**Background**

Workshops and machine builders fix belt pulleys, sprockets and coupling halves to plain motor and gearbox shafts. They stock hubs bored to the standard 2012 taper and want one taper bush that joins any of them to a keyed 28 mm shaft. A typical drive is 4 kW at 1,450 rpm, behind a belt guard, in a dusty and sometimes damp workshop.

**Goals**

- Hold the hub centred on the shaft, without play.
- Hold 150 Nm by grip alone, so that starts and jams don't hammer the key.
- Fit and come off with one hexagon key, with at most 180 N of hand force on a 200 mm lever. No puller or hammer for removal.
- Be reusable on any shaft in the range below.
- When tight, leave nothing projecting from the large end.
- Survive a year in its box without rust.

**Constraints**

- Volume: 20,000 a year.
- Hub: taper 8 degrees included, 69.85 mm at the large end, 31.8 mm long, with no shoulder. The bush may not be longer than the taper.
- Hub holes: three half holes, open at the large end, parallel to the axis on a 66.68 mm circle. One is a smooth blind pocket. The other two, 95 degrees either side of it, are threaded 7/16 BSW. They may lie 0.5 mm out of place.
- Shaft: 28 mm, +0.05/-0.125 mm, with an 8 x 7 key to DIN 6885-1, whose top stands 17 mm from the axis.
- Maker: a machining shop that works from bar. It has no foundry and no mandrels for turning rings, and its largest slitting saw reaches 50 mm deep.

## Design

## What the bush has to do

The drive itself is light: 4,000 W / (2π × 1,450/60) = 26 Nm. The 150 Nm grip target is the real load. At a friction coefficient of 0.15 on a 14 mm radius it needs 150 / (0.15 × 0.014) = 71 kN of squeeze on the shaft.

The bore must pass over a 28.05 mm shaft and still grip one of 27.875 mm, so it has to close by almost 0.2 mm. That closing movement, in a thick ring, is the hardest demand in the brief.

## Closing a thick ring onto the shaft

**1. One piece, slit through one side.** Two loose half shells would need no bending at all. But they are turned as a pair, so they would have to stay a pair in every box and toolbox, and the fitter would have to hold both in the hub while sliding it onto the shaft. A single ring with one slit stays together and springs open again on release.

**2. A hinge opposite the slit.** The removal hole already thins the wall there. With the slit alone, 13.8 mm of iron would remain between that hole and the bore. A relief slot cut from the bore out to 20 mm from the axis leaves a 7.8 mm web. Stiffness goes with thickness cubed, so the thicker wall would be (13.8/7.8)³, or about 5.5 times, as stiff. Slit and hinge lie on the pattern's line of symmetry, so each half of the ring gets one screw.

**3. Slit 3.5 mm wide.** On the thinnest shaft it closes by an estimated 0.85 mm, so it never shuts and never limits the grip.

**4. Bore 28.06 mm, within 0.01.** At its smallest it equals the largest shaft, 28.05 mm. Whether it still passes once sawing has let the ring spring has to be tested; if not, the bore must be cut larger. Each millimetre of travel into the hub closes it by 2 × tan 4° = 0.14 mm, so the thinnest shaft takes about 1.3 mm of travel before it is gripped.

## Keeping the key out of the way

**5. Keyway 45 degrees from the hinge.** In the slit, its width would change as the bush closes. At the hinge, the key would load the web that has to bend. At 45 degrees, 5.2 mm of iron remains between keyway and relief slot at the bore, where they are closest. The keyway is 8 mm wide with its floor 17.4 mm from the axis, 0.4 mm clear of the key, so the key can't hold the bore open.

## Driving the cone in and out with the same screws

**6. Smooth pockets facing the hub's threads.** If the bush were threaded there too, a screw would lock hub and bush together instead of moving one along the other. With a smooth pocket, the screw climbs in the hub's half thread and pushes on the pocket floor, which drives the bush into the taper.

**7. Pocket 13 mm across.** The screw is 11.11 mm, so there is 0.9 mm all round. That covers a hub hole 0.5 mm out of place, 0.1 mm of error in the bush and the 0.2 mm or so that each pocket moves as the slit closes on the thinnest shaft, 0.8 mm in all. A 12.5 mm pocket would leave only 0.7 mm, and a screw might touch its wall.

**8. Floor and screw point both at 118 degrees.** This is the floor that a standard drill leaves. Only the inner half of the floor exists, and its slope pushes the screw outward with tan 31° × 2/π = 0.38 of the thrust. The flanks of the 55 degree thread push it inward with tan 27.5° × 2/π = 0.33. A centred screw therefore stays in the hub's thread. On a flat floor nothing but friction would oppose the inward push over the 0.9 mm to the pocket wall.

**9. Pocket 20 mm deep, for a 7/8 in screw.** The seated screw ends 0.95 mm under the face. A 1 in screw would project 2.2 mm. Below the point of the floor 7.9 mm of iron remains.

**10. Tighten to 30 Nm.** With a torque factor between 0.18 and 0.245 for the screw's friction, this gives 30 / (0.18 × 0.01111) = 15 kN a screw when well oiled, and 11 kN when less so. Two screws at 11 kN squeeze with 22 / (0.15 + tan 4°) = 100 kN, above the 71 kN needed.

**11. One threaded hole facing the hub's smooth pocket.** For removal, a locking screw moves to this hole, runs in the bush's thread and presses on the hub's floor. The 4 degree half angle is below the friction angle of 8.5 degrees, so the cone locks itself and has to be pushed out with 100 × (0.15 - tan 4°) = 8 kN. One screw gives 11 kN at 30 Nm, and 13 kN at the 36 Nm used for removal.

## Iron that bears well but bends little

**12. Grey iron, EN-GJL-250.** The screw point bears on a half ring between its 2.5 mm tip and the 8.8 mm thread root, or 28 mm². At 15 kN that is 540 MPa for a centred screw, against over 800 MPa in compression for this iron. Off centre, the screw bears on less of the floor, at a higher pressure. It gives short chips in the broach and the half holes. Steel would bend further without harm, but its long chips suit those cuts badly, and dry steel on a steel shaft is more prone to seizing. The price of iron is its low tensile strength, which shows on the thinnest shafts.

**13. Black phosphate and oil** protect the bush in its box. The coat closes the bore by about 0.01 mm, so it is cut to 28.07 mm.

## Making it from bar

1. **Turn** cone and bore in one chucking from 72 mm continuous-cast bar, so that they share an axis. Part off, then face and chamfer the large end. Rim chamfers are 1 mm, bore chamfers 0.5 mm.
2. **Drill** the three holes in a jig with a tapered seat, and tap the removal hole right through. About half of each hole lies outside the bush, so jig inserts supply the missing iron and keep the drill from wandering.
3. **Broach** keyway and relief slot in one stroke; both therefore run straight through. Sawing the relief slot together with the slit would need 35 + 20 = 55 mm of reach, and the saw has 50.
4. **Saw** the slit last, because the ring springs once it is cut. Gauge cone and bore before this.
5. **Deburr, phosphate and oil.**

**Bought:** two socket set screws, 7/16 BSW x 7/8 in, hardened alloy steel, 118 degree cone point, 6 mm socket. They are packed loose with the bush, since the smooth pockets can't hold them.

## Fitting it

1. Degrease bore, cone, hub and shaft. Oil only the screws.
2. Put the bush in the hub, smooth pockets to threaded half holes.
3. Start both screws loosely.
4. Seat the key and slide the unit onto the shaft.
5. Tighten the screws in turn to 30 Nm, and repeat until neither turns any further.
6. Fill the empty removal hole with grease against dirt.

To take the bush off, remove both screws and clean out the removal hole. Oil one screw, run it into that hole and tighten it with up to 180 N on the 200 mm lever, or 36 Nm.

## Check against the brief

- **2012 hub:** met. The cone is 69.85 mm at its sharp corner, 8 degrees included and 31.8 mm long. The bush moves inward as it tightens, so its small end then stands beyond the taper, by about 1.3 mm on the thinnest shaft.
- **Centred, without play:** to be tested. Cone and bore are turned in one chucking.
- **150 Nm by grip alone:** met by calculation on a 28 mm shaft, 100 kN × 0.15 × 14 mm = 210 Nm. To be tested on thin shafts, where bending the ring takes part of the squeeze.
- **Hand force:** met, 30 Nm / 0.2 m = 150 N, and 180 N for removal.
- **Fitting with the key alone:** to be tested. The bush isn't tapped home, since by calculation the screws alone give 22 / (0.15 + tan 4°) = 100 kN against 71 kN; whether they seat the bush fully has to be tested.
- **Removal with the key alone:** to be tested. By calculation one screw at 30 Nm gives 11 kN against 8 kN for a clean joint. But a joint tightened with well-oiled screws needs about 11 kN, and rust raises the force further. The removal screw therefore gets the full 180 N, or 36 Nm: 36 / (0.245 × 0.01111) = 13 kN, and 18 kN when well oiled, which its thread and the hub's floor have to bear.
- **Reusable over the whole shaft range:** missed at the thin end; at the thick end, whether the sawn bush still passes over the shaft has to be tested. On the smallest h9 shaft the estimated peak tension is 195 MPa, under the 250 that the grade reaches in a 30 mm test bar. A 72 mm bar is weaker, so its strength at the hinge has to be established and the new slot sized to it. At 27.875 mm it is over 300 MPa, above the iron's 250, so the bush may take a set and has little margin against a crack. Shafts to h9 or closer are advised. The relief slot must become deeper and wider, so that a thinner, longer web bends at lower tension; its size has to be worked out, and the iron left must still carry the removal thread and back the keyway.
- **Key:** met. With the keyway floor at its shallowest, 17.3 mm, there is 0.3 mm clear above it, and about 0.2 mm once the bore has closed on the thinnest shaft.
- **Nothing projecting:** met. A screw 0.9 mm off the pocket's axis, where it touches the wall, sits up to 0.9 × tan 31° = 0.5 mm higher, so it still ends 0.4 mm under the face at nominal sizes. The tolerances of screw length and pocket depth must together stay within that.
- **Hub holes 0.5 mm out:** met for room at the two locking pockets. On the thinnest shafts, where closing the slit moves each pocket about 0.2 mm towards it, the screws need 0.5 + 0.1 + 0.2 = 0.8 mm, of which the 0.2 is an estimate, and have 0.9 mm. To be tested under full thrust, since a screw off centre bears on less of the floor, and one pushed inward to the pocket wall would keep only 1.16 - 0.95 = 0.2 mm of the hub's thread depth, and none if the hub's hole lies 0.5 mm too far from the axis, since the screw could then move 0.95 + 0.5 = 1.45 mm. The balance of pushes off centre has to be worked out before release; if it doesn't keep the screw in the thread, floor and point must be steeper. To be tested at the removal hole, where the room lies in the hub's own pocket.
- **A year in the box:** to be tested.
- **20,000 a year:** not shown. It takes five clampings a bush, whose times have to be worked out; not costed.
- **Maker's machines:** met. The work starts from bar and needs no mandrel, and the slit takes 35 - 14 = 21 mm of the saw's 50.

Grey iron also cracks if the slit is prised open or the bush is hammered off. The removal thread is there to make both unnecessary.

The model that follows doesn't have the deeper, wider relief slot yet. Next:

1. Calculate and draw the slot; this holds up release.
2. Work out the balance of pushes on a screw off centre; this holds up release too.
3. Try fitting and removal with the key alone, also on a rusted joint; this holds up release too.

design.py (build123d, millimetres) builds the pieces and their assembly, and ends with product, the parts list, where each made piece names the folder of its shop programs. Its other words: order: each copy with the way it comes from, and how far; stands: false if it is held, hung or bolted down; mounted: what a wall, door or bench holds; beside: lies by the product; part_of: the larger machine; yearly: how many are made in a year; spec: the ratings, loads, sizes and flows of such a product.

FILE: design.py
"""Taper lock bush, size 2012, for a 28 mm shaft, with its two locking screws.

The screws run in the hub's half threads and push on the pocket floors. The hub's cone then
closes the slit bore onto the shaft, by 0.14 for each millimetre, and locks itself.
One screw in the threaded removal hole jacks the bush out again.
"""
from math import radians, tan

from build123d import *


# Cone, into the hub: taper bush 2012
BIG_D = 69.85
LENGTH = 31.8
TAPER = 4  # degrees a side
RIM_CHAMFER = 1  # at both ends

# Bore, onto a shaft of 28 +0.05/-0.125 (h9 or closer for choice), with the DIN 6885-1 keyway for an 8 x 7 key
SHAFT_D = 28
BORE_D = SHAFT_D + 0.06  # within 0.01, so that the relaxed bush slides onto the largest shaft
BORE_CHAMFER = 0.5  # at both ends
KEY_W, KEY_DEPTH = 8, 3.3
KEY_DEPTH_PLUS = 0.2  # the standard's tolerance; the floor lies in the middle of it
KEY_R = SHAFT_D / 2 + KEY_DEPTH + KEY_DEPTH_PLUS / 2

# The slit lets the bore close; the relief slot opposite thins the wall to a hinge.
# It bends at 195 MPa on the smallest h9 shaft; on a thinner one it may take a set.
HINGE_ANGLE = 45  # from the keyway
SLIT_ANGLE = HINGE_ANGLE - 180
SLIT_W = 3.5
RELIEF_R = 20

# Half holes on the joint with the hub: two smooth locking pockets, and the removal hole at the hinge
HOLE_CIRCLE = 66.68
POCKET_FROM_SLIT = 85
POCKET_ANGLES = (SLIT_ANGLE - POCKET_FROM_SLIT, SLIT_ANGLE + POCKET_FROM_SLIT)
POCKET_D, POCKET_MOUTH_D = 13, 14
POCKET_DEPTH = 20  # a seated screw ends 0.95 under the face
REMOVAL_MOUTH_D = 12

POINT_ANGLE = 118

# Locking screws: 7/16 BSW x 7/8 in, cone point, tightened to 30 Nm
SCREW_D = 11.11
SCREW_PITCH = 1.814
SCREW_L = 22.2
SOCKET_AF, SOCKET_DEPTH = 6, 7
TIP_D = 2.5
SCREW_THRUST = 15000  # newtons each, oiled

KEY_POSE = -86
BUSH_PLACE = Location((0, LENGTH, BIG_D / 2), (90, 0, KEY_POSE))
SCREW_SPACING, SCREW_Y = 16, 38  # the screws come loose and lie behind the bush

DOWNWARD = (Align.CENTER, Align.CENTER, Align.MAX)


def cone_d(z):
    return BIG_D - 2 * (LENGTH - z) * tan(radians(TAPER))


def point_length(d):
    return d / 2 / tan(radians(POINT_ANGLE / 2))


def on_hole_circle(angle, z=0):
    return Rot(Z=angle) * Pos(HOLE_CIRCLE / 2, 0, z)


def make_bush():
    """Axis along z, small end at z = 0, keyway toward +x."""
    with BuildPart() as bush:
        with BuildSketch(Plane.XZ) as wall:
            Polygon((BORE_D / 2, 0), (cone_d(0) / 2, 0), (BIG_D / 2, LENGTH), (BORE_D / 2, LENGTH), align=None)
            chamfer(wall.vertices().sort_by(Axis.X)[2:], RIM_CHAMFER)
            chamfer(wall.vertices().sort_by(Axis.X)[:2], BORE_CHAMFER)
        revolve(axis=Axis.Z)

        # Locking pockets
        with Locations([on_hole_circle(angle, LENGTH) for angle in POCKET_ANGLES]):
            CounterSinkHole(POCKET_D / 2, POCKET_MOUTH_D / 2, POCKET_DEPTH, counter_sink_angle=90)
            with Locations((0, 0, -POCKET_DEPTH)):
                Cone(0, POCKET_D / 2, point_length(POCKET_D), align=DOWNWARD, mode=Mode.SUBTRACT)

        # Removal hole, tapped 7/16 BSW right through
        with Locations(on_hole_circle(HINGE_ANGLE, LENGTH)):
            CounterSinkHole(SCREW_D / 2, REMOVAL_MOUTH_D / 2, counter_sink_angle=90)

        # Keyway, relief slot and slit
        from_axis = (Align.MIN, Align.CENTER)
        with BuildSketch():
            Rectangle(KEY_R, KEY_W, align=from_axis)
            Rectangle(RELIEF_R, SLIT_W, rotation=HINGE_ANGLE, align=from_axis)
            Rectangle(BIG_D / 2, SLIT_W, rotation=SLIT_ANGLE, align=from_axis)
        extrude(amount=LENGTH, mode=Mode.SUBTRACT)
    return bush.part


def make_locking_screw():
    """Socket end at z = 0, point toward -z."""
    with BuildPart() as screw:
        point = point_length(SCREW_D - TIP_D)
        Cylinder(SCREW_D / 2, SCREW_L - point, align=DOWNWARD)
        chamfer(screw.edges().sort_by(Axis.Z)[-1], SCREW_PITCH / 2)
        with Locations((0, 0, point - SCREW_L)):
            Cone(TIP_D / 2, SCREW_D / 2, point, align=DOWNWARD)
        with BuildSketch():
            RegularPolygon(SOCKET_AF / 2, 6, major_radius=False)
        extrude(amount=-SOCKET_DEPTH, mode=Mode.SUBTRACT)
    return screw.part


if __name__ == "__main__":
    bush, screw = make_bush(), make_locking_screw()
    assembly = Compound(children=[
        BUSH_PLACE * bush,  # Bush-1
        Location((-SCREW_SPACING / 2, SCREW_Y, SCREW_D / 2), (90, 0, 0)) * screw,  # Locking screw-1
        Location((SCREW_SPACING / 2, SCREW_Y, SCREW_D / 2), (90, 0, 0)) * screw,  # Locking screw-2
    ])

product = {
    "name": "Taper lock bush 2012, 28 mm bore",
    "yearly": 20000,
    "pieces": {
        "Bush": {"folder": "bush", "material": "cast iron", "finish": "blackened steel"},
        "Locking screw": {
            "bought": "socket set screw 7/16 BSW x 7/8 in, 118 degree cone point, 45H",
            "material": "alloy steel 42CrMo4",
            "finish": "blackened steel", "grams": 14,
            "threads": [{"male": True, "d": SCREW_D, "pitch": SCREW_PITCH, "from": [0, 0, 0], "to": [0, 0, -SCREW_L]}],
        },
    },
    "part_of": "taper-bored pulley on a keyed 28 mm shaft",
    "stands": False,
    # The hub's cone holds the bush and closes its slit by up to 0.85; it is drawn rigid and relaxed
    "mounted": ["Bush-1"],
    # As delivered; in use each screw turns about 12 times into the hub's half thread, which isn't drawn
    "beside": ["Locking screw-1", "Locking screw-2"],
    # Laid out as packed; the fitter puts the bush in the hub, then the screws in from the large end
    "order": [{"put": ["Bush-1"]}, {"put": ["Locking screw-1", "Locking screw-2"], "from": [0, 1, 0], "travel": 30}],
    "spec": {
        "size": [BIG_D, None, BIG_D],  # to the cone's sharp corner; 69.7 over the chamfered rim
        "grams": 650,
        "mates": [["Bush-1", "taper bush 2012"], ["Bush-1", "keyed hub 28"]],
        # Screw thrust only; the cone's squeeze of about 100 kN and the drive torque need hub and shaft
        "loads": [{"on": "Bush-1", "newtons": SCREW_THRUST, "way": [0, 1, 0],
                   "at": (BUSH_PLACE * on_hole_circle(angle, LENGTH - POCKET_DEPTH)
                          * Pos(-POCKET_D / 4, 0, -point_length(POCKET_D / 2))).position}
                  for angle in POCKET_ANGLES],
    },
}
